Subject: Fingertip-tracking data gloves for hire

We rent motion-capture kit to studios and need a right-hand data glove that reports where all five fingertips are and how they point. It must work when the fingers are hidden from every camera: 100 readings a second, steady to 1 mm with the hand open, sent by radio over 10 m. A full fist and a pinch must feel free.

It should fit a large hand: about 95 mm over the arch of the knuckles, fingertips 15.5 mm thick and a thumb tip of 17.5 mm. With its battery it may weigh 160 g. Any hard body on the back of the hand must stay within 110 mm across, 75 mm along and 50 mm high.

Our 90 g room trackers ride on top, with their middle 20 mm above the mount, through hand movements of up to 3 g. Their holders need a channel 16.6 mm wide at the floor, 14 mm at the mouth and 2.7 mm deep, open toward the wrist, with three click pits at 12 mm pitch.

A charge should last three hours at a draw of 0.9 W. An empty glove must be working again without leaving the hand, and it charges from an ordinary USB-C port.

Hirers are rough. Cables snag on props with up to 30 N, and anything a thumb pushes must stand 20 N. Everything textile is washed between hires, so the electronics must come out without tools.

We want 600 a year. This is a premium product: steady readings come before price, though we will compare quotes. The work goes to a small maker of plastic and sewn goods. It can pay only for single-cavity tools, and two people do all the sewing and assembly by hand.

---

**What the brief asks of the hand's back**

The loads are small, but they act on a measuring instrument. Three cases size the parts:
- a 30 N snag on any cable;
- a 20 N thumb push;
- a 90 g tracker at 3 g, with its middle 49 mm above the module's feet: 0.09 × 29.4 × 49 = 130 N mm.

The module weighs about 0.1 kg, with its middle about 15 mm above the feet. It adds 0.1 × 29.4 × 15 = 44 N mm, so the mount must hold 174 N mm without rocking. The wearer supplies all motion, so there are no motors or driven axes.

**1. Locate each fingertip directly**

Cameras lose hidden fingers. Bend sensors add up their errors: the ring finger is 45 + 31 + 26 = 102 mm long, so 1 degree of error at the knuckle moves the tip 1.8 mm. That already breaks the 1 mm target.

I use a magnetic field instead. Three crossed windings on a 12 x 12 x 9 mm ferrite block sit in the module, and a three-axis coil sits on each fingernail. The price is that metal props nearby can disturb the readings; how near they may come has to be measured and put to the buyer.

**2. Put the battery beside the electronics**

A 3.7 V, 850 mAh cell holds 3.1 Wh, which at 0.9 W gives 3.5 hours. A built-in cell would take the glove out of work while it charges, so the pack slides out of the module's little-finger corner.

Laid over the board and source, the 17.9 mm high pack would raise the module from 43 to 61 mm, past the 50 allowed. Beside them it fits. The source stands on the thumb side, 36 mm from the cell's metal pouch.

**3. Make the module a datum that comes off**

Hook-and-loop alone would let the module rock. Half a millimetre across a 34 mm base becomes 170 × 0.5 / 34 = 2.5 mm at a fingertip 170 mm away.

A bayonet with a 60 degree turn joins module and glove. Four feet on a 34 mm circle stand 0.25 mm into sprung seats, which gives an estimated 25 N of preload. All four stay in contact up to 25 × 17 / 2 = 212 N mm, against the 174 needed. Notches in two seats resist turning, up to about 500 N mm. Two 24 mm straps then tie the module's sides to the glove.

**4. Latch the pack with one thumb movement**

- Two dovetails guide the pack, and a sprung bolt reaches 1.6 mm into its front.
- The lever travels 2.2 mm and clears the pack by 0.6 mm.
- Its spring gives 1.13 N/mm × 2.3 mm = 2.6 N when shut.
- At full travel the 5.2 mm wide bolt meets the end of its slot in a 1.6 mm wall: 20 / (5.2 × 1.6) = 2.4 MPa.
- Once unlocked, the contact pins push the pack out against a light catch, so the lever need not be held.

**5. Clip the pods to elastic caps**

A pod of 27.3 x 14.2 x 10.4 mm holds the coil and its amplifier. It hooks into a clip at the nose and snaps in at the tail. I estimate that about 8 N at the tail frees it, so a snag that lifts the tail should take the pod off well below 30 N. Sewn-in pods would be steady too, but could not be washed.

**6. Give every cable slack and a firm end**

Each cable is a flat braid, 6 x 1.2 mm, round one screened lead. At the knuckle it runs about 12 mm from the finger's middle, so an 80 degree bend draws 12 × 1.4 = 17 mm. Each long finger's cable stands in a loop at least 13 mm high, which stores more than 2 × 13 = 26 mm. The thumb's spare length lies in a hairpin beside the strap.

Rubber is moulded round the braid's end at both sides:
- The module's flange bears on at least 36 mm² of wall (estimate): 30 / 36 = 0.8 MPa.
- The pod's flange bears on 24 mm²: 30 / 24 = 1.2 MPa.

The leads inside the module are slack, so no pull reaches a plug. The cables leave at the housing's seams, because neither the pod nor the inner flange would pass a 9 x 3.4 mm hole.

**7. Use soft cloth where the hand bends**

The stalls end short of the fingers' middle joints. Only cloth and slack cable tie one bone to the next; the pod's tail overhangs the end joint by 4 mm. White panels sewn down both sides of each stall form the cable channels.

**Making 600 sets with simple tools**

- **Housing and pack, PC-ABS, injection moulded:** tough and stiff. Walls are 1.6 mm on the housing and 1.5 mm on the pack, with 0.7 degrees of draft. Slides form the strap slot on the little-finger side, the dovetails and the tracker channel, which is moulded undersize, then milled to size and given its pits.
- **Pods and clips, PA6, moulded:** one design serves all five digits, so each tool makes 3,000 a year.
- **Reliefs, boots and eyelets, TPU, moulded:** reliefs and boots are moulded directly onto the cables.
- **Bayonet, lever, cable guide, switch cap and coil formers, PA12, printed in nylon powder:** their undercuts or modest numbers don't repay tools. The bayonet's faces are printed 0.3 mm full and then milled to a gauge: the stud's lugs 3.1 mm below its top, the plate's deck 1.65 mm above its seats.
- **Glove, caps and cuff, stretch fabric:** heat-set on lasts, then sewn. Bindings and straps are laser-cut, which seals their edges.
- **Bought:** cell, ferrite, wire, receiver coils, connectors, switch, spring contacts and twelve stainless screws.

**Assembly**

1. Populate and test the boards; wind the source.
2. Mould relief and boot onto each cable, solder it to its pod board and bond the pod shut.
3. Screw the bayonet stud to the base. Fit the source, board, light guides and four finger reliefs, and plug in the cables.
4. Fit lever and spring in the front shell. Add both shells, the thumb's relief and the top cover, then drive eight screws from below.
5. Screw on the cable guide, slip the thumb's cable into it and slide in the pack.
6. Sew the glove with its bayonet plate, eyelets and straps.
7. Thread the pods through the channels, turn the module home, thread and close the straps, put on glove and caps, click in the pods and calibrate.

**Service between hires**

1. Unclip the pods, open the straps and draw them out of the module.
2. Turn the module off and draw the pods back through the channels.
3. Wash the glove and caps.

**Check against the brief**

| Target | Verdict |
|---|---|
| Five fingertips and how they point, 100 readings a second, 1 mm | To be tested; estimated jitter is 0.2 to 0.4 mm after a stored correction for board pickup |
| Radio over 10 m | To be tested |
| Free fist and pinch | To be tested; the loops cover the knuckle's draw, but that of the other two joints must still be worked out |
| Large hand | Lasts made to the given sizes; comfort to be tested |
| 160 g | Met: about 142 g |
| 110 x 75 x 50 mm | Met: about 91 x 66 x 43 mm, with the cable guide |
| Tracker channel | Three pits at 12 mm: met. 16.6, 14 and 2.7 mm: met along the whole length. Moulding alone would miss, because draft adds 0.9 mm of width and 0.5 mm of depth at the open end. The channel is therefore moulded undersize and milled to size, one more operation on each cover; the holder's fit is to be tested |
| 90 g tracker at 3 g | Missed in long use: it holds by calculation only while new, and if the preload is the estimated 25 N. At least 2 × 174 / 17 = 20.5 N must remain, a loss of 18%, and strained nylon creeps further: the bayonet plate needs a stiffer flange, sized by a creep test, though the module will then turn harder. The preload comes from only 0.25 mm of travel, and powder printing can miss by about 0.2 mm, which is 0.2 / 0.25 = 80% of it, so the faces of plate and stud that set the travel are finished to a gauge. To be tested, new and after creep |
| Three hours at 0.9 W | Met while new: 3.5 hours. Three need 3 × 0.9 / 3.7 = 0.73 Ah, 86% of the capacity, and such cells commonly age to 80%, so packs must be replaced before that; ageing to be tested |
| Battery change on the hand | Met with a charged spare pack: one lever, no tools. There is no separate charger, so spares charge in a glove |
| USB-C charging | Met: with the glove switched off it charges at 445 mA, 850 / 445 = 1.9 hours plus the final taper |
| 30 N snag | Missed by the bayonet's notches alone: a forward pull at the cable guide turns the module with 30 × 44 = 1,320 N mm, and they let go at about 500. It needs deeper notches or a lock, unless the straps are shown to hold it. Flange pressures are low; braid, bond, cable guide and an off-centre pull on the bayonet to be tested |
| 20 N thumb push | Battery lever: met when pushed open, 2.4 MPa at the slot's end; pushed shut, its small stop screw takes the load, to be tested. Power switch: to be tested, since its own small slider takes the push; the wall's opening, 0.5 mm clear of the knob at each end, must be shortened to stop it first |
| Washable, no tools | The electronics come out without tools, though threading five pods takes time; wash life to be tested |
| Price | Not costed; quotes are needed before release |
| 600 a year, sewn and assembled by two people | Not shown: the hours of hand work in a set have to be timed |

The trade-offs, of which the first and last stay open:
- The plate's flange stays strained and will lose some preload, though its notches keep their depth.
- The locked pack can float about 0.6 mm.
- Wired use needs a right-angle plug to clear the wrist.
- The cable loops stand up to 21.5 mm above the glove, where props can catch them. They must be laid lower or covered, which isn't in the model yet.

I have yet to size the bayonet plate's stiffer flange, and the model that follows doesn't have it. The flange must still press with 20.5 N after creep and whatever error the finished faces and the base's moulded feet keep, yet let the module turn by hand. It holds up the release, because without it a tracker can rock.

design.py (build123d, millimetres) builds the pieces and their assembly, and ends with product, the parts list, where each made piece names the folder of its shop programs. Its other words: bodies: what moves as one, the first standing still; joins: how the copies of a body hold; joints: a tree, each at 0 in the pose drawn; stops: copies that meet at the end of a range; followers: pushed along until they touch; springs: their two ends; cables: drawn only; order: each copy with the way it comes from, and how far; show: about six seconds of the product at work; stands: false if it is held, hung or bolted down; slings: cloth or cord fast to two bodies; bends: pressed aside as the other moves; limbs: a latch, tab or flap that bends as part of its piece; yearly: how many are made in a year; spec: the ratings, loads, sizes and flows of such a product; drives: what moves each axis; tools: tool points with their payload. Part 1 of 3:

FILE: design.py
"""Fingertip-tracking data glove, right hand, as worn.

A three-axis coil in the module on the back of the hand makes a magnetic field, and a pod on each
fingernail is located in it. x runs toward the fingertips, y toward the thumb, z out of the back of the hand.
"""
import math
from bisect import bisect
from functools import cache
from itertools import accumulate

from build123d import *


LIFT = 38.5  # the module's zero above the floor

# Housing
REAR, SPLIT, FRONT = -32, -1, 30.5  # rear face, seam between the shells, front face
NEAR, FAR = -42, 42  # little-finger side, thumb side
TOP, RAIL_TOP, SEAM = 38, 41.2, 24.5
WALL, DRAFT, PLAY, PRINT_PLAY = 1.6, 0.7, 0.1, 0.25
CORNER, EDGE_R = 5, 0.5
FACET, SLOPE, BEVEL = 36, 33, 31.5  # angles: wing's top, wing's underside and seam, front and rear bevels
BEVEL_FRONT, BEVEL_REAR = 25.3, -27  # where the bevels leave the top
UNDER, SADDLE, SADDLE_R = 17, (-13.5, 14), (12, 40)  # flat of the underside, its ends and their radii
SADDLE_FALL = 7  # angle of the underside toward the thumb
SEAM_KNEE, SIDE_SEAM = -17.8, 10.3  # where the seam turns down, and its height on the near wall
EARS, EAR_FOOT = (-17.3, 14.7), 2.8  # the shells reach down each side of the strap
HEEL, HEEL_RADIUS = 0.5, 6.5
COVER_X, LEDGE = (-26.8, 15.3), 2.2

# Rail for a room tracker's holder
RAIL_Y, RAIL_FOOT, RAIL_CROWN = -3, 28.4, 19.6
CHANNEL_MOUTH, CHANNEL_FOOT, CHANNEL_END = 14, 16.6, 11.3
PIT_X, PIT_PITCH, PIT_D = -5.8, 12, 2.4
LINE_WIDTH, LINE_DEPTH = 0.5, 0.3  # the fine grooves along the rail's foot and from pit to pit

# Straps and cable outlets
STRAP_X, STRAP_WIDTH, STRAP_THICK, SLOT_WIDTH = -2, 24, 1.2, 25.5
BAR_Z, BAR_THICK, SLOT_TOP, TUNNEL = (-2, 1.8), 2.2, 6, 7
LUG_Z, LUG_REACH, LUG_GAP = (13.6, 17.4), 5.9, 3.4  # strap lug on the thumb side
OUTLET_Y, OUTLET_PITCH, OUTLET_SIZE, OUTLET_RISE = (-28.3, 19.3), 11, (26.5, 8.6), 2
NECK, COLLAR, COLLAR_THICK = (9, 3.4), (10.2, 4.6), 1.1  # strain relief
RELIEF_FLANGE = (10.8, 6.4, 1.6)
THUMB_OUTLET_Z = 33.1
GUIDE_AT, GUIDE_TURN, GUIDE_SLOT, GUIDE_THICK, GUIDE_REACH = (28, 44.3), 22, (8, 2.2), 2.2, 7.5
GUIDE_ENTRY = 1.5  # the cable is slipped in on edge through a slit in the slot's outer side

# Screws and posts
SCREW_D, SCREW_LENGTH, SHORT_SCREW, LEVER_SCREW = 2, 8, 6, (1.6, 4)
PILOT, CLEAR, HEAD_ROOM, HEAD_RATIO = 1.7, 2.3, 4.3, 1.9
BOSS_D, POST_D, SPIGOT = 4.4, 6.9, 0.9
WING_SCREWS, WING_SEAT = ((16, -29), (-22, -29)), 10
CORNER_SCREWS, CORNER_SEAT = ((23.6, 35.4), (-25.2, 35.4)), 22
BOARD_SCREWS = ((-19.5, 7.5), (7.5, 17.5), (-12.5, -10.3))
COVER_SCREW, COVER_RIB = (-12, 35.7), (1, 2)  # hold the cover's thumb side down on the source's pad and the thumb's relief
BOARD_PINS, PIN_D = ((6.3, -5), (16, 35.5)), 1.8
GUIDE_SCREW, GUIDE_PIN, GUIDE_PIN_D = (24, 28), (28, 38.5), 2.5
TAB_X, TAB_WIDTH, TAB_HEIGHT = (-19, 12), 4, 1.5

# Battery pack
BAY_FLOOR, BAY_SIDE, BAY_FRONT = 20, -17.5, 19.8
PACK_WALL, PACK_PLAY, PACK_BEVEL = 1.5, 0.2, (15, 3.5)
GRIP_X, GRIP_Y = (-25, 12), (-38.2, -27)  # the dimpled patch
DIMPLES, DIMPLE_PITCH, DIMPLE_D = (14, 7), (2.5, 1.5), 1.2
NAIL_NOTCH_AT, NAIL_NOTCH = (-6, -20.4), (10, 2.6, 0.9)
LID_THICK, PACK_TRAVEL = 3, 26
DOVETAIL_X, DOVETAIL, DOVETAIL_END = (-19, 9.5), (4, 1.6, 40), -38.5  # root, height, angle of the flanks
DOVETAIL_TAPER, DOVETAIL_NOSE, WAY_MOUTH = 0.2, (2.5, 1.1), 9  # the nose's length and how far it draws in
TONGUE_X, TONGUE_Y, TONGUE_WIDTH, TONGUE_SLIT = -8, (-38.7, -23.5), 5, 1  # the pack's catch in the bay's floor
NUB_Y, NUB, NUB_RAMPS, NUB_RUN = -37, (4, 0.6, 0.8), (30, 40), 2.2  # width, crest, height; in and out; the pack's free run
PACK_RIM, WELD_RIDGE = 0.9, (0.5, 0.3)  # the case's rim round the lid; the energy director's foot and height
CELL, CELL_AT = (44, 17, 11), (-5.7, -31.3)
CELL_PAD, CELL_SHIELD, BLANK_CORNER = (36, 10, 3.5), (30, 10, 0.5), 1  # foam over the cell, and fish paper beside it
GUARD, GUARD_LIP = (30, 10, 0.8), 1  # protection board, and the lips behind its edges
GUARD_SLOT, GUARD_STOPS = 1, 20  # its slots where they are narrowest, and the pitch of the two ribs that it stops on
CELL_TABS, CELL_TAB = ((-11.8, 2.6), (-11.8, -2.6)), (3, 2)  # where the cell's leads are soldered to it
CONTACT_PITCH, CONTACT_Z, CONTACT_BLOCK = 3, 25.6, (10, 4.6, 4.6)
CONTACT_PRESS = 1.5  # how far the pack presses the spring pins in, of their stroke of 2

# Battery lever
LEVER_Y, LEVER_X, LEVER_WIDTH = -34.2, (20, 29.8), 10.6
LEVER_THICK, LEVER_RIDGE, LEVER_TRAVEL, LEVER_PLAY = 1.7, 1.5, 2.2, 0.2
BOLT_X, BOLT_Y, BOLT_Z = (18, 26.6), (-36.2, -31), (20.3, 24)
BOLT_RAMP, BOLT_WEDGE = 25, 8  # angles of the face that the pack pushes aside, and of the one that holds it
FLANGE_Y, FLANGE_END = (-37.2, -27.4), 24.6  # the flanges that run under the facet
STOP_Y, STOP_PILOT = -29.2, 1.3  # the lever's screw
SPRING_X, SPRING_Z, SPRING_BORE = (20.6, 29.3), 22.9, 3.5
SPRING_WIRE, SPRING_D, SPRING_COILS, SPRING_FREE = 0.4, 3.2, 9, 11  # 1.1 N a mm: 2.6 N when shut, 4.4 N as the pack comes free

# Main board and rear panel
BOARD_TOP, BOARD_THICK, BOARD_HOLE, BOARD_CORNER = 22.9, 1, 2.2, 1
BOARD_OUTLINE = ((-30.2, -15.1), (15.6, -15.1), (15.6, 7), (19.6, 7), (19.6, 38.6), (-3.2, 38.6), (-3.2, 12.2), (-30.2, 12.2))
CONTACT_LEGS_Y = -13.7
USB_Y, USB_MOUTH, USB_SHELL = -6.2, -31.55, (8.94, 3.26)  # USB Type-C receptacle
USB_RECESS = (17.6, 6.8, 0.5)  # takes a Type-C plug's body of 12.35 x 6.5, so that it goes fully home
LAMP_X, LAMP_Y, LAMP_GUIDE = -28.1, (-13.2, 0.8), (1.6, 1.5)
LIGHT_GUIDE = [(0.5, -0.8), (1.7, -0.8), (1.7, -1.4), (2.7, -1.4), (2.7, 1.4), (1.7, 1.4), (1.7, 0.8), (0.5, 0.8)]  # ends clear of the lamp's lens
SWITCH_AT, SWITCH, SLIDER = (-27.3, 7.2), (2.6, 6.7, 1.4), (2.5, 1.3, 0.8)
SWITCH_TRAVEL, SWITCH_KNOB = 1.5, (3.6, 2.6)
SOCKET, PLUG, PLUG_IN, PLUG_GRIP, WAY_PITCH = (4.25, 2, 2.9), (5, 1, 2), 3, 0.04, 1  # JST SH: depth, width beyond its ways, height
SENSOR_WAYS, SOURCE_WAYS = 7, 6  # three signals, their reference, supply, ground and screen; three windings
SOCKETS = {"little": (15, -9.2, 0), "ring": (15, 1.7, 0), "middle": (19, 13.8, 0), "index": (19, 24.8, 0),
           "thumb": (1.8, 12, 90), "source": (-11, 4.5, 90)}  # mouth, and the way it faces
LANE_X, LANES = 23.4, {"little": 19.8, "ring": 21.6}  # these two leads pass the battery bay one above the other
FORK_Y, FORK_TOP, FORK_THICK = ((-22, -15.5), (-18, -15.5)), 24, 0.9  # the fence and the prong that hold them there
SERVICE_LOOP = (35, 6.5)  # the middle and index finger's leads rise in a loop behind their reliefs: its legs' splay, its centre's height
THUMB_BOW = (((2.5, 20, 25.5), (0.4, 1, 0.4)), ((7.5, 27, 30), (0, 1, 0.5)))  # the thumb's lead passes a boss, and bows aside over the radio

# Field source and bayonet
SOURCE_AT, CORE, FORMER, FORMER_WALL = (-14, 22.6, 26.6), (12, 12, 9), (19, 16), 0.8
WINDING_WIDTH, WINDING_THICK, BELT_WIDTH = 8, 1.1, 5
NEST_WALL, NEST_DEPTH, PAD = 1.2, 2.4, (18, 2.5, 2)  # the foam pad's side, thickness and corner
BAYONET_Y, BAYONET_TURN = 0.5, 60
STUD_D, STUD_HEIGHT, STUD_LUG, STUD_SCREWS = 13, 4.6, (18.6, 6, 1.5), 4
PLATE_D, PLATE_WALL, PLATE_DECK = 22, 1, 1.6
PLATE_OUTLINE = ((24, -20.5, 8), (24, 26, 8), (-21, 26, 8), (-21, -20.5, 20))  # cut away where the wing swings over it
STITCH_D, STITCH_EDGE, STITCHES = 1.4, 2, 36
FOOT_R, FOOT_Z, FOOT, FOOT_FLANK = 17, 12, (5.2, 1.4), 30  # four feet under the base: their circle, tips, length and thickness, angle
SEAT, SEAT_RAMP, SEAT_PRELOAD = (4, 3.2), 3, 0.25  # each rides up a ramp onto a seat; together they press the flange down with 25 N
SEAT_HUMPS = (0, 0.4, 0, 0.4)  # the two side seats are notched, and let go at about 0.5 N m

# Pods, clips, caps and cables
POD, POD_SEAM, POD_WAIST, POD_FOOT = (27.3, 14.2, 10.4), 3.6, 3.2, (26.1, 12.6)
POD_WALL, POD_CORNER, POD_BEVEL, POD_CABLE_Z = 1, 1.6, 0.6, 7
POD_STEP, POD_LIP = (-5, 2, 1), 1.6  # the seam steps up along the middle of each side
POD_BOARD, POD_BOARD_Z = (21, 9.6, 0.8), 2
POD_COIL, POD_COIL_X, POD_WIRE_X, POD_WIRE_PITCH = (7, 7, 6), 6, -5.7, 1.4
BOOT_NECK, BOOT_FLANGE = (8, 2.6), (10, 4.6, 3)  # the cable's boot: flush in the pod's tail, and behind it; 1.2 MPa at 30 N
BOOT_RIB, NOTCH_DRAFT = (0.8, 1.2), 3  # the case's rib behind the boot, and the flanks of its notch
CLIP_X, CLIP_WIDTH, CLIP_CORNER = (-11.5, 14.8), 15.2, 2.4
CLIP_THICK, CLIP_EDGE, CLIP_DEPTH, CLIP_RIM = 0.8, 1.3, 2.2, 1.2
CHEEK_LENGTH, CHEEK_HEIGHT = 9, 2.2
CHEEK_ROOT, CHEEK_SLIT, CHEEK_FLARE = 0, 1.1, 0.9  # each cheek is a spring that widens toward its root
BARB, BARB_X, BARB_Z, BARB_RAMP = 0.4, (-10, -8), 1.3, 35  # a pull of about 8 N at the pod's tail frees it
CLIP_STUD_X, CLIP_STUD_D = -1.5, 2.4
HOOK_X, HOOK, HOOK_LIP, HOOK_LEDGE, POD_TILT = 8.2, (1.2, 4, 1.5), 0.7, 0.7, 7  # holds the pod's nose down
CAP_LENGTH, CAP_STRAIGHT, POD_BEHIND_TIP = 44, 28, 16.5
FINGER_CAP, THUMB_CAP = (7.7, 9.5), (8.7, 10.7)  # radius at the fingertip and at the cuff
BAND_THICK, BAND_EDGE, BAND_SINK = 0.6, 2, 0.3  # the cuff's knitted elastic lies inside the cap, and shows beyond its edge
CABLE_WIDTH, LEAD_D, CORE_D = 6, 1.2, 0.35  # a flat braid, which takes the pull, round one screened lead of six cores
CORE_HOLES = ((1, -1), (1, 1), (1, 0), (-1, 0), (-1, -1), (-1, 1))  # each core's column and row in the pod's board
BEAD, BEAD_COVER = (0.5, 0.8), 0.7  # a hot-cut end of the braid: how proud and how long; the rubber behind it
ARCS = {"little": (9, -3, 27), "ring": (12, -7, 31), "middle": (15, 4, 33), "index": (9, 9, 28),
        "thumb": (7, 0, 14.5)}  # crest of each cable, from its stall's mouth
UNDER_LEVER = ((LANE_X, -29.2, 16), (0, -0.94, -0.33))  # the little finger's lead dips under the lever
THUMB_RUN = (((4, 49, 32.6), (1, 0, -0.6), (-0.5, 0, -0.85)),  # the thumb's cable: its middle, its heading, the step across it
             ((16, 43.2, 24.5), (1, 0, -0.6), (-0.5, 0, -0.85)))
THUMB_SLACK = (((20, 51, 4.5), (-0.8, 0.5, -0.25), (0.3, 0.6, -0.7)),  # its spare length, 60 in all, lies in a hairpin beside the strap
               ((6, 55, 1.2), (-1, 0, 0), (0, 0.95, -0.3)),
               ((-12, 55, 1.2), (-1, 0, 0), (0, 0.95, -0.3)),
               ((-15.8, 54.8, -2.6), (0, 0, -1), (0, 0.95, -0.3)),
               ((-12, 55, -6.4), (1, 0, 0), (0, 0.95, -0.3)),
               ((6, 55.5, -6.6), (0.95, 0.3, -0.1), (-0.2, 0.93, -0.3)))

# Glove. Its sections lie round the arch of the knuckles: v along the arch, w out from the fingers' middle.
CLOTH, CHANNEL = 0.8, 1.7  # a cable's channel lies between the two layers
ARCH, ARCH_Y, ARCH_Z = 86, 3, -0.7
STALL_HALF, CUFF_X, KNUCKLE_X, BACK_X = 10.4, (-46, -33), 36, 42
SEAM_LAP, LAP_SINK = 4, 0.55  # the panels lap at their seams, and the lower one is drawn in under the upper
BACK_SINK = 0.25  # the side seams pull the white layer into the grey one
PALM_SEAM, THUMB_SEAM = -4, 54
TUCKED = {"little": 41, "ring": 58, "middle": 41, "index": 58}  # to here a stall lies under its neighbours
VENTS, VENT_D = ((53.5, -8), (65, -10)), 1.6  # x and z of two holes in the little finger's side
WEB_Y, WEB_V = (-23.4, 3, 29), (-24, 0, 24)  # where neighbouring stalls meet, below and on top
BACK_SHARE = 0.4  # the back of the hand is flatter than the knuckles
SLEEVE = (  # x, v from, v to, w from, w to, corner, fullness, share of the arch
    (-50, -36, 24, -20, 21, 29, 2.2, 0),
    (-44, -36, 25, -21.5, 19.5, 29, 2.2, 0),
    (-34, -39, 30, -23.5, 13, 28, 2.1, 0.35),
    (-20, -43.6, 40, -24, STALL_HALF, 27, 2.1, BACK_SHARE),
    (-4, -44, 46, -24, STALL_HALF, 27, 2.1, BACK_SHARE),
    (16, -44, 48, -23, STALL_HALF, 26, 2.1, 0.55),
    (27, -45.5, 48, -17, STALL_HALF, 19, 2.4, 0.95),
    (36, -47.2, 48, -12.3, STALL_HALF, 11, 3, 1),
    (42, -47.5, 48, -12, STALL_HALF, 11, 3, 1))
INNER = tuple((x, v0 + CLOTH, v1 - CLOTH, *more) for x, v0, v1, *more in SLEEVE)  # its sides lie under the palm's
STALLS = {  # x, v from, v to, w from; the last row is the mouth
    "little": ((33, -47, -10, -12.5), (39, -47.5, -10, -12), (50, -49, -17, -11.5), (62, -51.5, -27.5, -10.8), (76, -54.8, -32.4, -10.4)),
    "ring": ((33, -39, 15, -12.5), (39, -39, 15, -12), (52, -33, 12, -11.5), (63, -24.6, 5, -11), (74, -24, -1.4, -10.6),
             (91.5, -25.2, -2.8, -10.4)),
    "middle": ((33, -15, 40, -12.5), (39, -15, 40, -12), (58, -9, 33, -11.5), (72, 1, 24.6, -10.8), (84, 2, 24.6, -10.5),
               (100, 2.4, 24.8, -10.4)),
    "index": ((33, 10, 48, -12.5), (39, 10, 48, -12), (55, 17, 51, -11.5), (70, 29.5, 54, -10.8), (90, 35.4, 57.8, -10.4)),
    "thumb": ((-84, -11, 11, -7), (-62, -15, 15, -15), (-40, -16, 16, -19), (-22, -14, 14, -15), (0, -11.2, 11.2, -10.4))}
BACKS = {  # eyelet's x and v, depth under the crown of the side edges, which lap the stall, height of the cable's loop
    "little": (60, -37.5, 5.8, 21.5), "ring": (70, -11.5, 5.8, 14), "middle": (74, 12.5, 5.8, 17),
    "index": (67, 40.5, 6.2, 13), "thumb": (-12, 0, 6, 0)}
THUMB_STALL_X, THUMB_BACK_X, THUMB_WEB = -48, -23, 1.4
EYELET, EYELET_HOLE = (18.5, 15, 5), (10.6, 7.6, 2.2)  # length, width, corner
EYELET_THICK, EYELET_CURVE, EYELET_COLLAR, EYELET_RIM = 0.9, 30, 0.7, (1.7, 1.4)
BINDING_THICK, BINDING_WIDTH = 1.2, 7
BINDING = ((-53, 33), (-40, 35.7), (-28, 37.6), (-12, 38.8), (8, 39.2), (26, 39.2), (38, 40), (50, 44))  # along the arch, rear edge
BINDING_WRAP = (-45, 6)  # where it turns down on the little-finger side, and its radius there
TIP_WIDTH, TIP_THICK, TIP_CORNER = 4.5, 1, 1.5
TOPSTITCH, TOPSTITCH_EDGE = (0.4, 0.25), 1.6  # width and depth of the scored line that a row of stitches lies in, and how far in it runs
HOOK_THICK, HOOKS = 1, {"near": (3, 1), "far": (3, -1)}  # the straps are loop tape: how many of the last legs have hooks, and on which side
STRAP_SPAN = (STRAP_X - STRAP_WIDTH / 2, STRAP_X + STRAP_WIDTH / 2)
TAPES = {  # where the underside starts (y, z), its heading, its legs and bends (angle, radius), thickness, ends along x
    "near strap": ((-39.3, -18.4), 116, [1, (-42, 13), 8.5, (204, 1.7), 3.2, (-19, 6), 1.5, (22, 16), TIP_WIDTH], STRAP_THICK, STRAP_SPAN),
    "far strap": ((49.1, -4.2), 119, [4.9, (-26, 10), 11.9, (-183, 1.7), 2.4, (-47, 1.5), 1.4, (50, 1.5), 5.3, (26, 8), TIP_WIDTH],
                  STRAP_THICK, STRAP_SPAN),
    "loop patch": ((-39.9, -5), -112, [1, (66, 12), 2], 1, (-22, 17)),
    "side binding": ((44, 3.7), -28, [1, (-44, 9), 1], BINDING_THICK, (12, 42.5))}

# The wearer's hand
FINGERS = {  # knuckle's v, first and second bone, then the fingertip's turn, its droop and the roll of its pod
    "little": (-37, 34, 20.5, -15.5, 11.5, 24), "ring": (-11.5, 45, 31, -7, 8.5, 18),
    "middle": (12, 45, 31, -0.5, 14, -2), "index": (38.5, 45, 31, 2, 6, -3)}
PAST_MOUTH = {"little": 4, "ring": 6, "middle": 9.5, "index": 8.5, "thumb": 21}  # from the stall's mouth to the next joint
THUMB_MOUTH, THUMB_TURN, THUMB_BONES, THUMB_TWIST = (33, 69, -23), (42, 9, -28), (36, 42), -25
FINGER_RANGES = ((-10, 10), (-10, 80), (-8, 87), (0, 60))  # spread, then the three bends from the knuckle out
THUMB_RANGES = ((-20, 15), (-10, 35), (0, 50), (0, 70))
LAST_BONE, FINGER_R, SMALL_FINGER_R = 26, 10.3, 9.3
GRIPPED_R = STALL_HALF + 0.4  # a finger is a little fuller than its stall, which grips it
WRIST, WRIST_HALF = (-50, -3, -0.2), (29.5, 20.3)
FOREARM, FOREARM_R, FOREARM_RISE = 36, 28, 4


def tan(angle):
    return math.tan(math.radians(angle))


def sin(angle):
    return math.sin(math.radians(angle))


def cos(angle):
    return math.cos(math.radians(angle))


LEAN = tan(DRAFT)
COVER_UNDER = TOP - WALL
SLOT_X = (STRAP_X - SLOT_WIDTH / 2, STRAP_X + SLOT_WIDTH / 2)
NECK_LENGTH = WALL + OUTLET_RISE
BOARD_UNDER = BOARD_TOP - BOARD_THICK
PACK_FOOT, PACK_SIDE, PACK_FRONT = BAY_FLOOR + PLAY, BAY_SIDE - PACK_PLAY, BAY_FRONT - PACK_PLAY
LID_TOP = PACK_FOOT + LID_THICK
GUARD_TOP, GUARD_FACE = LID_TOP + GUARD[1] + 2 * PLAY, PACK_SIDE - PACK_WALL - 2 * PLAY
GUARD_BACK = GUARD_FACE - GUARD_SLOT - GUARD[1] * LEAN  # at the slots' mouths
CONTACT_FACE = BAY_SIDE + PACK_PLAY
SPRING_Y = sum(BOLT_Y) / 2
STOP_AT = (BAY_FRONT + HEAD_RATIO * LEVER_SCREW[0] / 2, STOP_Y)
SPOOL = [size + 2 * FORMER_WALL + 2 * PRINT_PLAY for size in CORE]
CROWN = STALL_HALF + 2 * CLOTH + CHANNEL
BOOT_X = POD_WALL + PLAY - POD[0] / 2
POD_WIRE_HOLES = [(column * POD_WIRE_PITCH / 2, row * POD_WIRE_PITCH) for column, row in CORE_HOLES]
BINDING_R = ARCH + CROWN - 0.15


def facet_z(y):
    return BAY_FLOOR + (y - NEAR) * tan(FACET)


def facet_y(z):
    return NEAR + (z - BAY_FLOOR) / tan(FACET)


def seam_z(y):
    return SEAM - max(SEAM_KNEE - y, 0) * tan(SLOPE)


def under_z(y):
    return UNDER - max(SADDLE[0] - y, 0) * tan(SLOPE) - max(y - SADDLE[1], 0) * tan(SADDLE_FALL)


# ---------------------------------------------------------------- sketches and plain features


def outline(points, inset=0):
    """A sketch through points (u, v) or (u, v, corner radius)."""
    face = Face(Wire.make_polygon([(p[0], p[1], 0) for p in points]))
    if inset:
        face = Face(face.outer_wire().offset_2d(-inset, kind=Kind.INTERSECTION))
    for u, v, radius in (p for p in points if len(p) > 2 and p[2] > inset):
        face = face.fillet_2d(radius - inset, [face.vertices().sort_by_distance((u, v, 0))[0]])
    return face


def oblong(u0, u1, v0, v1, radius=0):
    return [(u0, v0, radius), (u1, v0, radius), (u1, v1, radius), (u0, v1, radius)]


def centred(length, width, radius=0):
    return oblong(-length / 2, length / 2, -width / 2, width / 2, radius)


def about(middle, size):
    return middle - size / 2, middle + size / 2


def mirrored(half, middle=0):
    """A whole profile from its right half."""
    return [(middle + u, v) for u, v in half] + [(middle - u, v) for u, v in half[::-1]]


def pointed(length, height):
    """A stadium with pointed ends, which leaves the mould even where the seam slopes."""
    a, b = length / 2, height / 2
    half = [(a, 0), (a - 0.42 * b, 0.55 * b), (a - 1.1 * b, b), (1.1 * b - a, b), (0.42 * b - a, 0.55 * b)]
    return half + [(-u, -v) for u, v in half]


def bent(start, turn, legs, thick):
    """The section of a bent strip whose underside begins at start, heading turn.

    legs are lengths, or (angle, inner radius) for bends, positive to the left.
    """
    at, under, over = Vector(*start), [], []
    for leg in legs:
        left = Vector(-sin(turn), cos(turn))
        if isinstance(leg, tuple):
            angle, radius = leg
            reach = radius + thick if angle > 0 else -radius
            rays = [Vector(sin(turn + a), -cos(turn + a)) for a in (0, angle / 2, angle)]
            under.append(Edge.make_three_point_arc(*(at + (left + ray) * reach for ray in rays)))
            over.append(Edge.make_three_point_arc(*(at + (left + ray) * reach - ray * thick for ray in rays)))
            turn += angle
        else:
            end = at + Vector(cos(turn), sin(turn)) * leg
            under.append(Edge.make_line(at, end))
            over.append(Edge.make_line(at + left * thick, end + left * thick))
        at = under[-1] @ 1
    return Face(Wire(under + over + [Edge.make_line(under[0] @ 0, over[0] @ 0), Edge.make_line(at, over[-1] @ 1)]))


def prism(axis, points, start, end, inset=0):
    """An outline extruded along X (points y, z), Y (points x, z) or Z (points x, y)."""
    plane = {"X": Plane.YZ.offset(start), "Y": Plane.XZ.offset(-start), "Z": Plane.XY.offset(start)}[axis]
    return Solid.extrude(plane * outline(points, inset), getattr(Axis, axis).direction * (end - start))


def tapered(*sections):
    """A straight loft through (plane or place, points)."""
    return Solid.make_loft([(place * outline(points)).outer_wire() for place, points in sections], ruled=True)


def block(x0, x1, y0, y1, z0, z1, lean=0, radius=0):
    """A pad or pocket whose sides lean in on the way from z0 to z1."""
    d = lean * abs(z1 - z0)
    return tapered((Pos(0, 0, z0), oblong(x0, x1, y0, y1, radius)), (Pos(0, 0, z1), oblong(x0 + d, x1 - d, y0 + d, y1 - d, radius)))


def peg(at, d, z0, z1, lean=LEAN):
    """A round boss or cored hole that is d across at z0 and leans in toward z1."""
    plane, height = Plane((at[0], at[1], z0), z_dir=(0, 0, z1 - z0)), abs(z1 - z0)
    return Solid.make_cone(d / 2, d / 2 - lean * height, height, plane) if lean else Solid.make_cylinder(d / 2, height, plane)


def roller(radius, y, z):
    """A cylinder along the hand, for seats that lie on it."""
    return Solid.make_cylinder(radius, 80, Plane((-40, y, z), z_dir=(1, 0, 0)))


def creases(solid, reaching=-99):
    """The sharp edges of a solid that reach up to a height."""
    found = []
    for edge in solid.edges():
        normals = [face.normal_at(edge @ 0.5) for face in solid.faces() if edge in face.edges()]
        if normals[0].get_angle(normals[-1]) > 10 and edge.bounding_box().max.Z > reaching:
            found.append(edge)
    return found


def heading(turn, droop=0, roll=0):
    return Rot(0, 0, turn) * Rot(0, droop, 0) * Rot(roll, 0, 0)


def point(place, x=0, y=0, z=0):
    return (place * Pos(x, y, z)).position


def way(place, x=0, y=0, z=0):
    return (point(place, x, y, z) - place.position).normalized()


STANDING = (Align.CENTER, Align.CENTER, Align.MIN)


# ---------------------------------------------------------------- the housing's skin and seams

LEVER_PLACE = Pos(0, LEVER_Y, facet_z(LEVER_Y)) * Rot(FACET, 0, 0)
OUTLET_PLACES = [Pos(FRONT, y, seam_z(y)) * Rot(SLOPE if y < SEAM_KNEE else 0, 0, 0) for y in OUTLET_Y]
RELIEF_PLACES = dict(zip(FINGERS, (place * Pos(-WALL, y, 0) for place in OUTLET_PLACES for y in about(0, OUTLET_PITCH))))
RELIEF_PLACES["thumb"] = Pos(SPLIT, FAR - NECK_LENGTH, THUMB_OUTLET_Z) * Rot(0, 0, 90)
SHELL_SCREWS = [(at, WING_SEAT) for at in WING_SCREWS] + [(at, CORNER_SEAT) for at in CORNER_SCREWS]
POST_SCREWS = SHELL_SCREWS + [(COVER_SCREW, CORNER_SEAT)]
ALL_SCREWS = POST_SCREWS + [(at, BOARD_UNDER - WALL) for at in BOARD_SCREWS]
STUD_AT = [(x, BAYONET_Y) for x in (-STUD_SCREWS, STUD_SCREWS)]


def plan(z, inset, up):
    """The housing from above, at a height: its walls lean in away from the seam, upward (1) or downward (-1)."""
    k, near = inset + up * (z - SEAM) * LEAN, inset + up * (z - SIDE_SEAM) * LEAN
    return [(REAR + k, NEAR + near), (FRONT - k, NEAR + near), (FRONT - k, FAR - k, CORNER - k), (REAR + k, FAR - k, CORNER - k)]


def front_view(rail):
    """Saddle, top, rail and wing."""
    y0, y1 = NEAR - 6, FAR + 6
    saddle = [(y0, under_z(y0)), (SADDLE[0], UNDER, SADDLE_R[0]), (SADDLE[1], UNDER, SADDLE_R[1]), (y1, under_z(y1))]
    ridge = [(RAIL_Y + RAIL_FOOT / 2, TOP), (RAIL_Y + RAIL_CROWN / 2, RAIL_TOP), (facet_y(RAIL_TOP), RAIL_TOP)]
    return [*saddle, (y1, TOP), *(ridge if rail else [(facet_y(TOP), TOP)]), (y0, facet_z(y0))]


def side_view():
    """Two round heels and two bevels."""
    x0, x1, high = REAR - 0.6, FRONT + 0.6, 6
    heels = [(x0, HEEL, HEEL_RADIUS), (EARS[0] - 1, HEEL), (EARS[0] + 1, BAR_Z[0]), (x1, BAR_Z[0], HEEL_RADIUS + 1)]
    front = [(x1, TOP - (x1 - BEVEL_FRONT) * tan(BEVEL)), (BEVEL_FRONT - high / tan(BEVEL), TOP + high)]
    rear = [(BEVEL_REAR + high / tan(BEVEL), TOP + high), (x0, TOP - (BEVEL_REAR - x0) * tan(BEVEL))]
    return heels + front + rear


@cache
def housing(inset, up, rail=True):
    """The skin, or with an inset the room inside it."""
    with BuildPart() as body:
        loft([Pos(0, 0, z) * outline(plan(z, inset, up)) for z in (-8, 46)], ruled=True)
        extrude(Plane.YZ.offset(-60) * outline(front_view(rail), inset), amount=120, dir=(1, 0, 0), mode=Mode.INTERSECT)
        extrude(Plane.XZ.offset(60) * outline(side_view(), inset), amount=120, dir=(0, 1, 0), mode=Mode.INTERSECT)
        if inset == 0:
            fillet(creases(body.part), EDGE_R)
        elif inset == WALL and up > 0:
            fillet(creases(body.part, SEAM), EDGE_R)
    return body.part


def bay(grow=0):
    """The corner that the battery takes."""
    return block(-90, BAY_FRONT + grow, -90, BAY_SIDE + grow, BAY_FLOOR - grow, 60, -LEAN)


@cache
def below_seam(play=0):
    """All that lies on the base's side of the seam."""
    with BuildPart() as ears:
        for inner, outer, out in ((EARS[0], REAR, -1), (EARS[1], FRONT, 1)):
            x, shoulder, foot = inner - out * play, SIDE_SEAM - play, EAR_FOOT - play
            ear = [(x - out * 4, SIDE_SEAM + 3), (x - out * 4, shoulder), (x, shoulder, 1.8),
                   (x + out * 0.8, foot, 2), (outer - out * 2.6, foot, 3), (outer + out * 1.5, SIDE_SEAM + 3)]
            add(prism("Y", ear, -90, NEAR + 5))
        back = [(NEAR + WALL + 3 * play + (z - SIDE_SEAM) * LEAN, z) for z in (-5, 20)]
        add(prism("X", back + [(-95, 20), (-95, -5)], -60, 60), mode=Mode.INTERSECT)
    with BuildPart() as lower:
        foot = seam_z(NEAR - 1)
        add(prism("X", [(-80, -40), (80, -40), (80, SEAM), (SEAM_KNEE, SEAM), (NEAR - 1, foot), (-80, foot)], -70, 70))
        add(block(EARS[0] - 1, EARS[1] + 1, -80, NEAR + 4, 0, SIDE_SEAM - play))
        add(ears.part, mode=Mode.SUBTRACT)
        add(bay(WALL + play), mode=Mode.SUBTRACT)
    return lower.part


def half_space(side):
    """The front (1) or rear (-1) side of the seam between the shells."""
    seam = [(SPLIT + side * (PLAY / 2 + (z - SIDE_SEAM) * LEAN), z) for z in (SIDE_SEAM - 1, 90)]
    return prism("Y", seam + [(side * 90, 90), (side * 90, -50), (SPLIT, -50)], -95, 95)


def outlets():
    """The two raised cable outlets on the front face."""
    length, height = OUTLET_SIZE
    outlet = tapered((Plane.YZ.offset(-WALL / 2), pointed(length + 0.7, height + 0.7)),
                     (Plane.YZ.offset(OUTLET_RISE), pointed(length - 1.8, height - 1.8)))
    return [place * outlet for place in OUTLET_PLACES]


def panel_openings():
    """Openings along the seam."""
    x0, x1 = REAR - 1, REAR + WALL + 0.6
    necks = [RELIEF_PLACES[name] * prism("X", pointed(*NECK), -1, NECK_LENGTH + 1) for name in FINGERS]
    # USB socket, switch and two lamps at the rear
    usb = prism("X", oblong(*about(USB_Y, USB_SHELL[0] + 4 * PLAY), *about(SEAM, USB_SHELL[1] + 4 * PLAY), 0.6), x0, x1)
    width, height, depth = USB_RECESS
    recess = [block(x0, REAR + depth, *about(USB_Y, width), SEAM, z, 2 * LEAN) for z in about(SEAM, height)]
    knob_y = about(SWITCH_AT[1], SWITCH_KNOB[0] + SWITCH_TRAVEL + 4 * PRINT_PLAY)
    switch = block(x0, x1, *knob_y, BOARD_TOP + PLAY - PRINT_PLAY, BOARD_TOP + PLAY + SWITCH_KNOB[1] + PRINT_PLAY)
    lamps = [block(x0, x1, *about(y, LAMP_GUIDE[0] + 4 * PLAY), SEAM - LAMP_GUIDE[1], SEAM + 2 * PLAY) for y in LAMP_Y]
    return [*necks, usb, *recess, switch, *lamps]


# ---------------------------------------------------------------- base, shells and cover


def base_hollows():
    """What is open to the underside of the base."""
    wells = [peg(at, HEAD_ROOM, seat, -5, -LEAN) for at, seat in ALL_SCREWS]
    holes = [peg(at, CLEAR, seat - 1, seat + WALL, 0) for at, seat in ALL_SCREWS + [(at, UNDER) for at in STUD_AT]]
    guide_pilot = peg(GUIDE_SCREW, PILOT, under_z(GUIDE_SCREW[1]) - 0.5, UNDER + 3.4)
    strap_tunnel = block(*SLOT_X, NEAR + BAR_THICK, NEAR + TUNNEL, SLOT_TOP, -6, -LEAN)
    lug_slot = block(*SLOT_X, FAR + PLAY, FAR + LUG_GAP, LUG_Z[0] - 1, LUG_Z[1] + PLAY, LEAN)
    return [*wells, *holes, guide_pilot, strap_tunnel, lug_slot]


def strap_slot():
    return prism("Y", oblong(*SLOT_X, BAR_Z[1], SLOT_TOP, 1.4), NEAR - 40, NEAR + BAR_THICK + 0.05)


def base_posts():
    # Posts, pins and the field source's seat
    (x, y, z), side = SOURCE_AT, FORMER[0] + 2 * PRINT_PLAY
    seat = z - FORMER[1] / 2
    with BuildPart() as nest:
        add(block(*about(x, side + 2 * NEST_WALL), *about(y, side + 2 * NEST_WALL), seat + NEST_DEPTH, 10, -LEAN))
        add(block(*about(x, side), *about(y, side), seat, seat + NEST_DEPTH + 0.6, -0.05), mode=Mode.SUBTRACT)
        add(block(*about(x, side - 2 * NEST_WALL), *about(y, side - 2 * NEST_WALL), 9, seat + 1), mode=Mode.SUBTRACT)
    with BuildPart() as posts:
        add(block(SLOT_X[0] - WALL, SLOT_X[1] + WALL, NEAR + 1, NEAR + TUNNEL + WALL, SLOT_TOP + WALL, -4, -LEAN))  # round the tunnel
        for at, level in POST_SCREWS:  # each ends in a socket that locates a boss of a shell or of the cover
            add(peg(at, POST_D, level + WALL + SPIGOT, -4, -LEAN))
            add(peg(at, BOSS_D + 2 * PLAY, level + WALL, level + WALL + SPIGOT + PLAY, -0.15), mode=Mode.SUBTRACT)
        for at in BOARD_SCREWS:
            add(peg(at, POST_D - 0.4, BOARD_UNDER, 10, -LEAN))
        for at in BOARD_PINS:
            add(peg(at, 2 * PIN_D, BOARD_UNDER, 10, -LEAN))
            add(peg(at, PIN_D, BOARD_UNDER, BOARD_TOP + 0.6, 0.06))
        add(peg(GUIDE_SCREW, BOSS_D, UNDER + 4.6, 10, -LEAN))
        for x, span in zip(about(LANE_X, LEAD_D + FORK_THICK + 3 * PLAY), FORK_Y):  # keeps two leads from under the bay's wall as the shell comes down
            add(block(*about(x, FORK_THICK), *span, FORK_TOP, 10, -LEAN))
        add(nest.part)
        add(housing(WALL / 2, -1), mode=Mode.INTERSECT)
    return posts.part


def base_feet():
    """Four ribs with V tips stand on the bayonet plate's seats, so that the module neither rocks nor turns."""
    (length, thick), shoulder = FOOT, FOOT_Z + FOOT[0] / 2 * tan(FOOT_FLANK)
    side = [(0, FOOT_Z), *mirrored([(length / 2, shoulder), (length / 2 + 0.5, UNDER + 1)])]
    with BuildPart() as feet:
        with Locations((0, BAYONET_Y)), PolarLocations(FOOT_R, 4):
            add(prism("X", side, -thick, thick) & block(*about(0, thick), -length, length, FOOT_Z, UNDER + 1, -LEAN))
        add(housing(WALL / 2, -1), mode=Mode.SUBTRACT)
    return feet.part


def make_base():
    (x0, x1), wall, reach = SLOT_X, FAR - WALL, FAR + LUG_REACH
    tab = [(wall - 1.5, 15), (FAR - 1, 15), (FAR - 1, SEAM), (wall - PLAY, SEAM),
           (wall - 0.4, SEAM + TAB_HEIGHT), (wall - 1.1, SEAM + TAB_HEIGHT)]
    with BuildPart() as lug:
        for z, less in ((LUG_Z[0], PLAY), (LUG_Z[1], 0)):
            with BuildSketch(Plane.XY.offset(z)):
                add(outline([(x0 - 4, FAR - 1), (x1 + 4, FAR - 1), (x1 + 2.8, reach, 2), (x0 - 2.8, reach, 2)], less))
        loft()
        top = [(FAR - 2, LUG_Z[1]), (reach + 1, LUG_Z[1] - 0.15), (reach + 1, TOP), (FAR - 2, TOP)]
        add(prism("X", top, x0 - 5, x1 + 5), mode=Mode.SUBTRACT)
    with BuildPart() as base:
        add(housing(0, -1))
        add(outlets())
        add(housing(WALL, -1), mode=Mode.SUBTRACT)
        add(below_seam(PLAY), mode=Mode.INTERSECT)
        add([base_posts(), base_feet()])
        for x in TAB_X:  # tabs that line up the shells' wall
            add(prism("X", tab, *about(x, TAB_WIDTH)) & block(*about(x, TAB_WIDTH), FAR - 9, FAR + 5, 15, 30, LEAN))
        add(block(x0 - 1, x1 + 1, NEAR + 0.15, NEAR + BAR_THICK + 0.5, BAR_Z[1] - 1, BAR_Z[0], 0.12))  # the strap's bar
        add(lug.part)
        add(peg(GUIDE_PIN, GUIDE_PIN_D, under_z(GUIDE_PIN[1]) + 0.5, under_z(GUIDE_PIN[1]) - WALL))  # clocks the cable guide
        add([*base_hollows(), strap_slot(), *panel_openings()], mode=Mode.SUBTRACT)
    return base.part


def dovetail(x, play=0):
    # The battery's guide, or with play all round, its way in the lid. It narrows a little, and the guide ends in a nose
    (root, height, flank), (nose, point_in) = DOVETAIL, DOVETAIL_NOSE

    def section(y, less, narrower=0):
        foot, crown = BAY_FLOOR - 0.1, BAY_FLOOR + height + play - less
        half = [(root / 2 + (z - BAY_FLOOR) * tan(flank) + (play - less) / cos(flank) - narrower, z) for z in (foot, crown)]
        return Plane.XZ.offset(-y), mirrored(half, x)

    tip = [section(DOVETAIL_END - 0.5, DOVETAIL_TAPER)] if play else [
        section(DOVETAIL_END + nose, DOVETAIL_TAPER), section(DOVETAIL_END, 2 * DOVETAIL_TAPER, point_in)]
    return tapered(section(BAY_SIDE + WALL / 2, 0), *tip)


def nub(play=0, run=0):
    # The catch's nub, or with play and a free run, its groove under the pack
    (width, crest, height), (rear, front) = NUB, about(NUB_Y + run / 2, NUB[1] + run + 2 * play)
    top = BAY_FLOOR + height + play
    ramp_in, ramp_out = ((height + play) / tan(angle) for angle in NUB_RAMPS)
    return prism("X", [(rear - ramp_in, BAY_FLOOR), (front + ramp_out, BAY_FLOOR), (front, top), (rear, top)], *about(TONGUE_X, width + 4 * play))


def tongue_slit():
    # Frees the catch from the bay's floor
    (tip, root), through = TONGUE_Y, (BAY_FLOOR - WALL - 0.3, BAY_FLOOR + 0.1)
    slit = block(*about(TONGUE_X, TONGUE_WIDTH + 2 * TONGUE_SLIT), tip - TONGUE_SLIT, root, *through, 0, TONGUE_SLIT / 2 - PLAY)
    return slit - block(*about(TONGUE_X, TONGUE_WIDTH), tip, root + 1, *through)


def lever_room():
    # A window in the bay's front wall for the lever's flanges, and a groove whose round end seats the spring
    foot, r = BAY_FLOOR - WALL - 1, SPRING_BORE / 2
    window = block(BAY_FRONT - PLAY / 2, BAY_FRONT + WALL + 1, FLANGE_Y[0] - 2 * LEVER_PLAY, FLANGE_Y[1] + 2 * LEVER_PLAY, foot, TOP, LEAN)
    across = about(SPRING_Y, SPRING_BORE + 2 * LEVER_PLAY)
    groove = [(across[0], SIDE_SEAM), (across[1], SIDE_SEAM), (SPRING_Y + r, SPRING_Z + r, r - PLAY), (SPRING_Y - r, SPRING_Z + r, r - PLAY)]
    floor = [(SPRING_X[1] + (SPRING_Z - z) * LEAN, z) for z in (SIDE_SEAM, TOP)]
    seat = prism("X", groove, BOLT_X[1], FRONT) & prism("Y", [(BAY_FRONT, TOP), (BAY_FRONT, SIDE_SEAM), *floor], NEAR, BAY_SIDE)
    return [window & housing(WALL, 1, False), seat]


@cache
def shell_room():
    """The room inside both shells, with the hollow under the rail's nose."""
    with BuildPart() as nose:
        add(housing(WALL, 1))
        add(block(COVER_X[1] + PLAY + LEDGE, 60, -60, 60, 30, 60, LEAN), mode=Mode.INTERSECT)
    with BuildPart() as room:
        add(housing(WALL, 1, False))
        add(nose.part)
        add(bay(WALL), mode=Mode.SUBTRACT)
        add(lever_room())
    return room.part


def contact_notch():
    # Lets the spring pins through the bay's wall, and the bay's floor down past their tips as they stand free
    top, free_tips = BOARD_TOP + CONTACT_BLOCK[2] + 3 * PLAY, GUARD_FACE - CONTACT_PRESS
    return block(*about(SPLIT, CONTACT_BLOCK[0] + 6 * PLAY), free_tips - 0.5, BAY_SIDE + WALL + 1, top, BAY_FLOOR - WALL - 1, -LEAN)


def shell_hollows():
    """What is open to the top of the shells."""
    (x0, x1), (left, right) = COVER_X, about(SPLIT, NECK[0])
    cover_seat = block(x0 - PLAY, x1 + PLAY, BAY_SIDE - 4, FAR + 5, COVER_UNDER, 50, -LEAN)
    opening = block(x0 + LEDGE, x1 - LEDGE, BAY_SIDE + WALL + LEDGE, FAR - NECK_LENGTH, COVER_UNDER - WALL, COVER_UNDER + 1, -LEAN, 2)
    cradle = [(SPLIT + u, THUMB_OUTLET_Z + v) for u, v in pointed(*NECK)[5:]]
    thumb_notch = prism("Y", cradle + [(right, THUMB_OUTLET_Z), (right, TOP), (left, TOP)], FAR - NECK_LENGTH - 0.5, FAR + 1)
    slot_x, slot_y = (BAY_FRONT - 1, BOLT_X[1] + LEVER_TRAVEL), about(SPRING_Y, BOLT_Y[1] - BOLT_Y[0] + 2 * LEVER_PLAY)
    lever_slot = block(*slot_x, *slot_y, BAY_FLOOR, TOP) & LEVER_PLACE * block(0, 40, -9, 9, -WALL - 0.5, 1)  # its end stops the lever
    return [cover_seat, opening, thumb_notch, lever_slot, tongue_slit()]


def pilots():
    """Each boss is cored up to the wall that it hangs from."""
    return [peg(at, PILOT, level + WALL, BAY_FLOOR - 1.2 if level == WING_SEAT else COVER_UNDER - 0.4) for at, level in SHELL_SCREWS]


@cache
def shells():
    with BuildPart() as inside:  # the cover's ledge, a seat for the thumb's relief and bosses
        add(block(COVER_X[0] - WALL, COVER_X[1] + WALL, -30, FAR, COVER_UNDER - WALL, 45))
        add(block(*about(SPLIT, NECK[0] + 5), FAR - NECK_LENGTH, FAR + 3, COVER_UNDER, THUMB_OUTLET_Z - NECK[1], LEAN))
        for at, level in SHELL_SCREWS:
            add(peg(at, BOSS_D, level + WALL, BAY_FLOOR if level == WING_SEAT else 45, -LEAN))
        add(housing(WALL / 2, 1), mode=Mode.INTERSECT)
    with BuildPart() as shell:
        add(housing(0, 1))
        add(outlets())
        add([shell_room(), below_seam()], mode=Mode.SUBTRACT)
        add(inside.part)
        add(bay(), mode=Mode.SUBTRACT)
        add([nub(), *(dovetail(x) for x in DOVETAIL_X)])
        add([*shell_hollows(), contact_notch(), *panel_openings()], mode=Mode.SUBTRACT)
        add(pilots(), mode=Mode.SUBTRACT)
    return shell.part


def make_front_shell():
    with BuildPart() as shell:
        add(shells())
        add(half_space(1), mode=Mode.INTERSECT)
    return shell.part


def make_rear_shell():
    with BuildPart() as shell:
        add(shells())
        add(half_space(-1), mode=Mode.INTERSECT)
    return shell.part


def rail_channel(length=80):
    """The undercut channel for the tracker's holder, as milled: the same size along its whole length."""
    foot, mouth_ = CHANNEL_FOOT / 2, CHANNEL_MOUTH / 2
    half = [(foot, TOP + 0.5), (mouth_, RAIL_TOP - 0.7), (mouth_, RAIL_TOP + 2)]
    return prism("X", mirrored(half, RAIL_Y), CHANNEL_END - length, CHANNEL_END)


def rail_coring():
    # Both rails are hollow from below
    return [block(BEVEL_REAR + 4, COVER_X[1] - 2, *about(y, WALL), COVER_UNDER, TOP, 0.15) for y in about(RAIL_Y, RAIL_CROWN + 1.2)]


def cover_tongue():
    # Two walls that close the notch over the thumb's relief, and back its flange
    crown, edge, inner = pointed(*NECK)[1:5], NECK[0] / 2 - PLAY, FAR - NECK_LENGTH
    face = [(edge, TOP - THUMB_OUTLET_Z - WALL / 2), (edge, crown[0][1]), *crown, (-edge, crown[0][1]), (-edge, TOP - THUMB_OUTLET_Z - WALL / 2)]
    face = [(SPLIT + u, THUMB_OUTLET_Z + v) for u, v in face]
    return [prism("Y", face, y, y + COLLAR_THICK) for y in (inner, FAR - 2 * PLAY - COLLAR_THICK)]

def make_top_cover():
    with BuildPart() as cover:
        add(housing(0, 1))
        add(block(*COVER_X, BAY_SIDE + 0.3, FAR + 5, COVER_UNDER, 50, LEAN), mode=Mode.INTERSECT)
        add([rail_channel(), *rail_coring()], mode=Mode.SUBTRACT)
        with Locations((PIT_X, RAIL_Y)), GridLocations(PIT_PITCH, 1, 3, 1):  # the holder clicks into these
            add(peg((0, 0), PIT_D + 2, TOP + 1.3, TOP - 0.4, 0.85), mode=Mode.SUBTRACT)
        for span, y, z in ((about(PIT_X, 2 * PIT_PITCH), RAIL_Y, TOP + 0.5), ((REAR, FRONT), RAIL_Y + RAIL_FOOT / 2 + LINE_WIDTH / 2, TOP)):
            add(block(*span, *about(y, LINE_WIDTH), z - LINE_DEPTH, z + LINE_DEPTH, -0.1), mode=Mode.SUBTRACT)
        add(cover_tongue())
        add(block(COVER_X[0] + 2 * LEDGE, COVER_X[1] - 2 * LEDGE, *about(COVER_SCREW[1], COVER_RIB[0]),
                  COVER_UNDER - COVER_RIB[1], TOP - WALL / 2, -LEAN))  # rib
        for at, foot in (*((at, BOARD_TOP) for at in BOARD_SCREWS), (COVER_SCREW, CORNER_SEAT + WALL)):  # three bosses clamp the board
            add(peg(at, BOSS_D, foot, TOP, -LEAN))
            add(peg(at, PILOT, foot, COVER_UNDER), mode=Mode.SUBTRACT)
    return cover.part


def cable_end(depth, length):
    """A cable where it is moulded in, from x = -depth to length: the bare lead, the bead of the braid's hot-cut end, and the braid."""
    (proud, long), start = BEAD, BEAD_COVER - depth
    with BuildPart() as end:
        with BuildSketch(Plane.YZ.offset(start)):
            SlotOverall(CABLE_WIDTH, LEAD_D)
        extrude(amount=length - start)
        with BuildSketch(Plane.YZ.offset(start)):
            SlotOverall(CABLE_WIDTH + 2 * proud, LEAD_D + 2 * proud)
        extrude(amount=long)
        with BuildSketch(Plane.YZ.offset(start)):
            Circle(LEAD_D / 2)
        extrude(amount=-length)
    return end.part


def make_strain_relief():
    """Moulded onto the cable; x = 0 is the wall's inner face."""
    with BuildPart() as relief:
        with BuildSketch(Plane.YZ):
            Polygon(*pointed(*NECK), align=None)
        extrude(amount=NECK_LENGTH)
        with BuildSketch(Plane.YZ.offset(NECK_LENGTH)):
            RectangleRounded(*COLLAR, 1.8)
        extrude(amount=COLLAR_THICK)
        with BuildSketch(Plane.YZ):  # inner flange
            RectangleRounded(*RELIEF_FLANGE[:2], 1)
        extrude(amount=-RELIEF_FLANGE[2])
        add(cable_end(RELIEF_FLANGE[2], 2 * NECK_LENGTH), mode=Mode.SUBTRACT)
    return relief.part


GUIDE_PLACE = Pos(0, SADDLE[1], UNDER) * Rot(-SADDLE_FALL, 0, 0) * Pos(0, -SADDLE[1], 0)
GUIDE_SEAT = round(under_z(GUIDE_SCREW[1]) - GUIDE_THICK + 0.4, 1)


def make_cable_guide():
    """Lies under the saddle, and leads the thumb's cable round the front corner."""
    (x, y), nose = GUIDE_SCREW, FRONT + 3.3
    blade = [(x - 4, y - 4, 2), (x + 4.5, y - 4, 2), (nose, FAR + 0.5, 3), (nose, FAR + GUIDE_REACH, 2.5), (x - 4, FAR + 4, 2.5)]
    with BuildPart() as guide:
        add(GUIDE_PLACE * prism("Z", blade, 0, -GUIDE_THICK))
        with BuildSketch():
            with Locations(GUIDE_AT):
                RectangleRounded(*GUIDE_SLOT, 1, rotation=GUIDE_TURN)
                Rectangle(GUIDE_ENTRY, GUIDE_REACH, rotation=GUIDE_TURN, align=(Align.CENTER, Align.MIN))
            with Locations(CORNER_SCREWS[0]):  # lets the driver reach a housing screw
                Circle(HEAD_ROOM / 2 + 0.3)
            with Locations(GUIDE_PIN):
                Circle(GUIDE_PIN_D / 2 + PRINT_PLAY)
        extrude(amount=TOP, mode=Mode.SUBTRACT)
        with Locations(Pos(x, y, 0) * Rot(180, 0, 0)):
            CounterBoreHole(CLEAR / 2, HEAD_ROOM / 2, GUIDE_SEAT, TOP)
    return guide.part


# ---------------------------------------------------------------- battery pack


@cache
def pack_body(inset):
    (knee, drop), x0, x1 = PACK_BEVEL, REAR - 3, PACK_FRONT + 3
    side = [(x0, 10), (x1, 10), (x1, TOP - drop * (x1 - knee) / (PACK_FRONT - knee)), (knee, TOP),
            (BEVEL_REAR, TOP), (x0, TOP - (BEVEL_REAR - x0) * tan(BEVEL))]
    with BuildPart() as body:
        add(block(REAR + inset, PACK_FRONT - inset, NEAR + PLAY + inset, PACK_SIDE - inset, PACK_FOOT, 45, LEAN))
        extrude(Plane.XZ * outline(side, inset), amount=60, dir=(0, -1, 0), mode=Mode.INTERSECT)
        fillet(creases(body.part, SEAM), EDGE_R)
    return body.part


def lid_plan(inset):
    return REAR + inset, PACK_FRONT - inset, NEAR + PLAY + inset, PACK_SIDE - inset


def lid_seat(play=0):
    return block(*lid_plan(PACK_RIM + play), PACK_FOOT, LID_TOP, LEAN)


def bolt_flank(x):
    """The bolt's holding face, a wedge that draws the pack onto its contacts."""
    return BOLT_Y[1] - (LEVER_X[0] - x) * tan(BOLT_WEDGE)


def bolt_pocket():
    # The lever's bolt enters here
    def section(z):
        more = (top - z) * LEAN
        end, side = BOLT_X[0] - 3 * PLAY - more, BOLT_Y[0] - more
        return Pos(0, 0, z), [(end, side), (mouth_, side), *((x, bolt_flank(x) + PLAY + more) for x in (mouth_, end))]

    top, mouth_ = BOLT_Z[1] + 3 * PLAY, PACK_FRONT + 1
    return tapered(section(PACK_FOOT - 1), section(top))


def pack_openings():
    # Open to the pack's underside: the bolt's pocket, the contacts' window and the mouths of the guides' ways
    through, foot = (PACK_SIDE - PACK_WALL - 0.3, PACK_SIDE + 1), PACK_FOOT - 1
    window = block(*about(SPLIT, 3 * CONTACT_PITCH), *through, CONTACT_Z + 2, foot, -LEAN)
    ways = [block(*about(x, WAY_MOUTH), *through, foot, PACK_FOOT + DOVETAIL[1] + 0.4) for x in DOVETAIL_X]
    return [bolt_pocket(), window, *ways]


def dimples():
    """Staggered rows, which fade toward the rail."""
    for row in range(DIMPLES[1]):
        for k in range(DIMPLES[0]):
            x, y = GRIP_X[0] + 3 + (k + row % 2 / 2) * DIMPLE_PITCH[0], GRIP_Y[0] + DIMPLE_D / 2 + row * DIMPLE_PITCH[1]
            yield peg((x, y), DIMPLE_D * (1 - 0.07 * row), TOP, TOP - 0.4, 0.5)


def make_battery_case():
    (x, y), (length, width, depth), pocket = NAIL_NOTCH_AT, NAIL_NOTCH, bolt_pocket().bounding_box()
    back = GUARD_BACK - GUARD_LIP + PLAY
    with BuildPart() as inside:  # walls round the bolt's pocket, a pad under the notch, slots and stops for the protection board
        add(block(pocket.min.X - 1, PACK_FRONT, pocket.min.Y - 1, pocket.max.Y + 1, LID_TOP, TOP, -LEAN))
        add(block(*about(x, length + 2), y - width / 2 - 1, PACK_SIDE, COVER_UNDER - 0.6, TOP))
        for side in (-1, 1):
            rib = SPLIT + side * (GUARD[0] + GUARD_LIP + 6 * PLAY) / 2
            add(block(*about(rib, GUARD_LIP), back, PACK_SIDE, LID_TOP, TOP, -LEAN))
            add(block(*about(rib - side * 0.75, GUARD_LIP + 1.5), back, GUARD_BACK, LID_TOP, TOP, -LEAN))
            add(block(*about(SPLIT + side * GUARD_STOPS / 2, GUARD_LIP), GUARD_BACK, PACK_SIDE, GUARD_TOP, TOP, -LEAN))
        add(pack_body(PACK_WALL / 2), mode=Mode.INTERSECT)
    with BuildPart() as case:
        add(pack_body(0))
        add([pack_body(PACK_WALL), lid_seat()], mode=Mode.SUBTRACT)
        add(inside.part)
        add(pack_openings(), mode=Mode.SUBTRACT)
        add(block(*about(x, length), *about(y, width), TOP, TOP - depth, 0.1, 0.4), mode=Mode.SUBTRACT)  # nail notch
        with BuildSketch(Plane.XZ.offset(-GRIP_Y[1])):  # step at the grip's rear end
            Polygon((GRIP_X[0], TOP), (GRIP_X[0] + 0.1, TOP - 0.5), (GRIP_X[0] + 2.2, TOP), align=None)
        extrude(amount=GRIP_Y[1] - GRIP_Y[0], mode=Mode.SUBTRACT)
        add(list(dimples()), mode=Mode.SUBTRACT)
    return case.part


def weld_ridge():
    """The energy director on the lid, which melts into the case's ledge."""
    (foot, height), middle = WELD_RIDGE, PACK_RIM + PLAY + WELD_RIDGE[0] / 2
    lean = (foot - PLAY / 2) / 2 / height
    with BuildPart() as ridge:
        add(block(*lid_plan(middle - foot / 2), LID_TOP, LID_TOP + height, lean))
        add([block(*lid_plan(middle + foot / 2), LID_TOP, LID_TOP + height, -lean), *pack_openings()[:2]], mode=Mode.SUBTRACT)
    return ridge.part


def make_battery_lid():
    face, top = GUARD_FACE - GUARD[2], GUARD_TOP - GUARD[1] + GUARD_LIP
    lip = [(face - GUARD_LIP - PLAY, LID_TOP), (face, LID_TOP), (face, top - 0.4), (face - 0.4, top), (face - GUARD_LIP - PLAY, top)]
    with BuildPart() as lid:
        add(lid_seat(PLAY / 2))
        for x0, x1 in ((REAR + 3, DOVETAIL_X[0] - 5), (DOVETAIL_X[0] + 5, DOVETAIL_X[1] - 5)):  # cored between the ways
            add(block(x0, x1, NEAR + 3, PACK_SIDE - 4, LID_TOP, PACK_FOOT + PACK_WALL, 0.1, 1), mode=Mode.SUBTRACT)
        add(block(*about(TONGUE_X, NUB[0] + 3), NEAR + 2, NUB_Y + NUB_RUN + 3, LID_TOP, PACK_FOOT + 1, -0.1))  # over the catch's groove
        add([weld_ridge(), prism("X", lip, *about(SPLIT, 4 * CONTACT_PITCH))])  # the lip backs the protection board at its contacts
        add([bolt_pocket(), nub(PACK_PLAY, NUB_RUN), *(dovetail(x, PACK_PLAY) for x in DOVETAIL_X)], mode=Mode.SUBTRACT)
    return lid.part


def sheet_blank(length, width, thick):
    with BuildPart() as blank:
        with BuildSketch():
            RectangleRounded(length, width, BLANK_CORNER)
        extrude(amount=thick)
    return blank.part


def make_cell_pad():
    """Squeezed by a third under the case's top, it keeps the cell on its tape."""
    return sheet_blank(*CELL_PAD)


def make_cell_shield():
    """Keeps the protection board's parts and solder off the cell's pouch."""
    return sheet_blank(*CELL_SHIELD)


def make_cell():
    with BuildPart() as cell:
        with BuildSketch(Plane.YZ):
            RectangleRounded(CELL[1], CELL[2], 2.5)
        extrude(amount=CELL[0] / 2, both=True)
    return cell.part
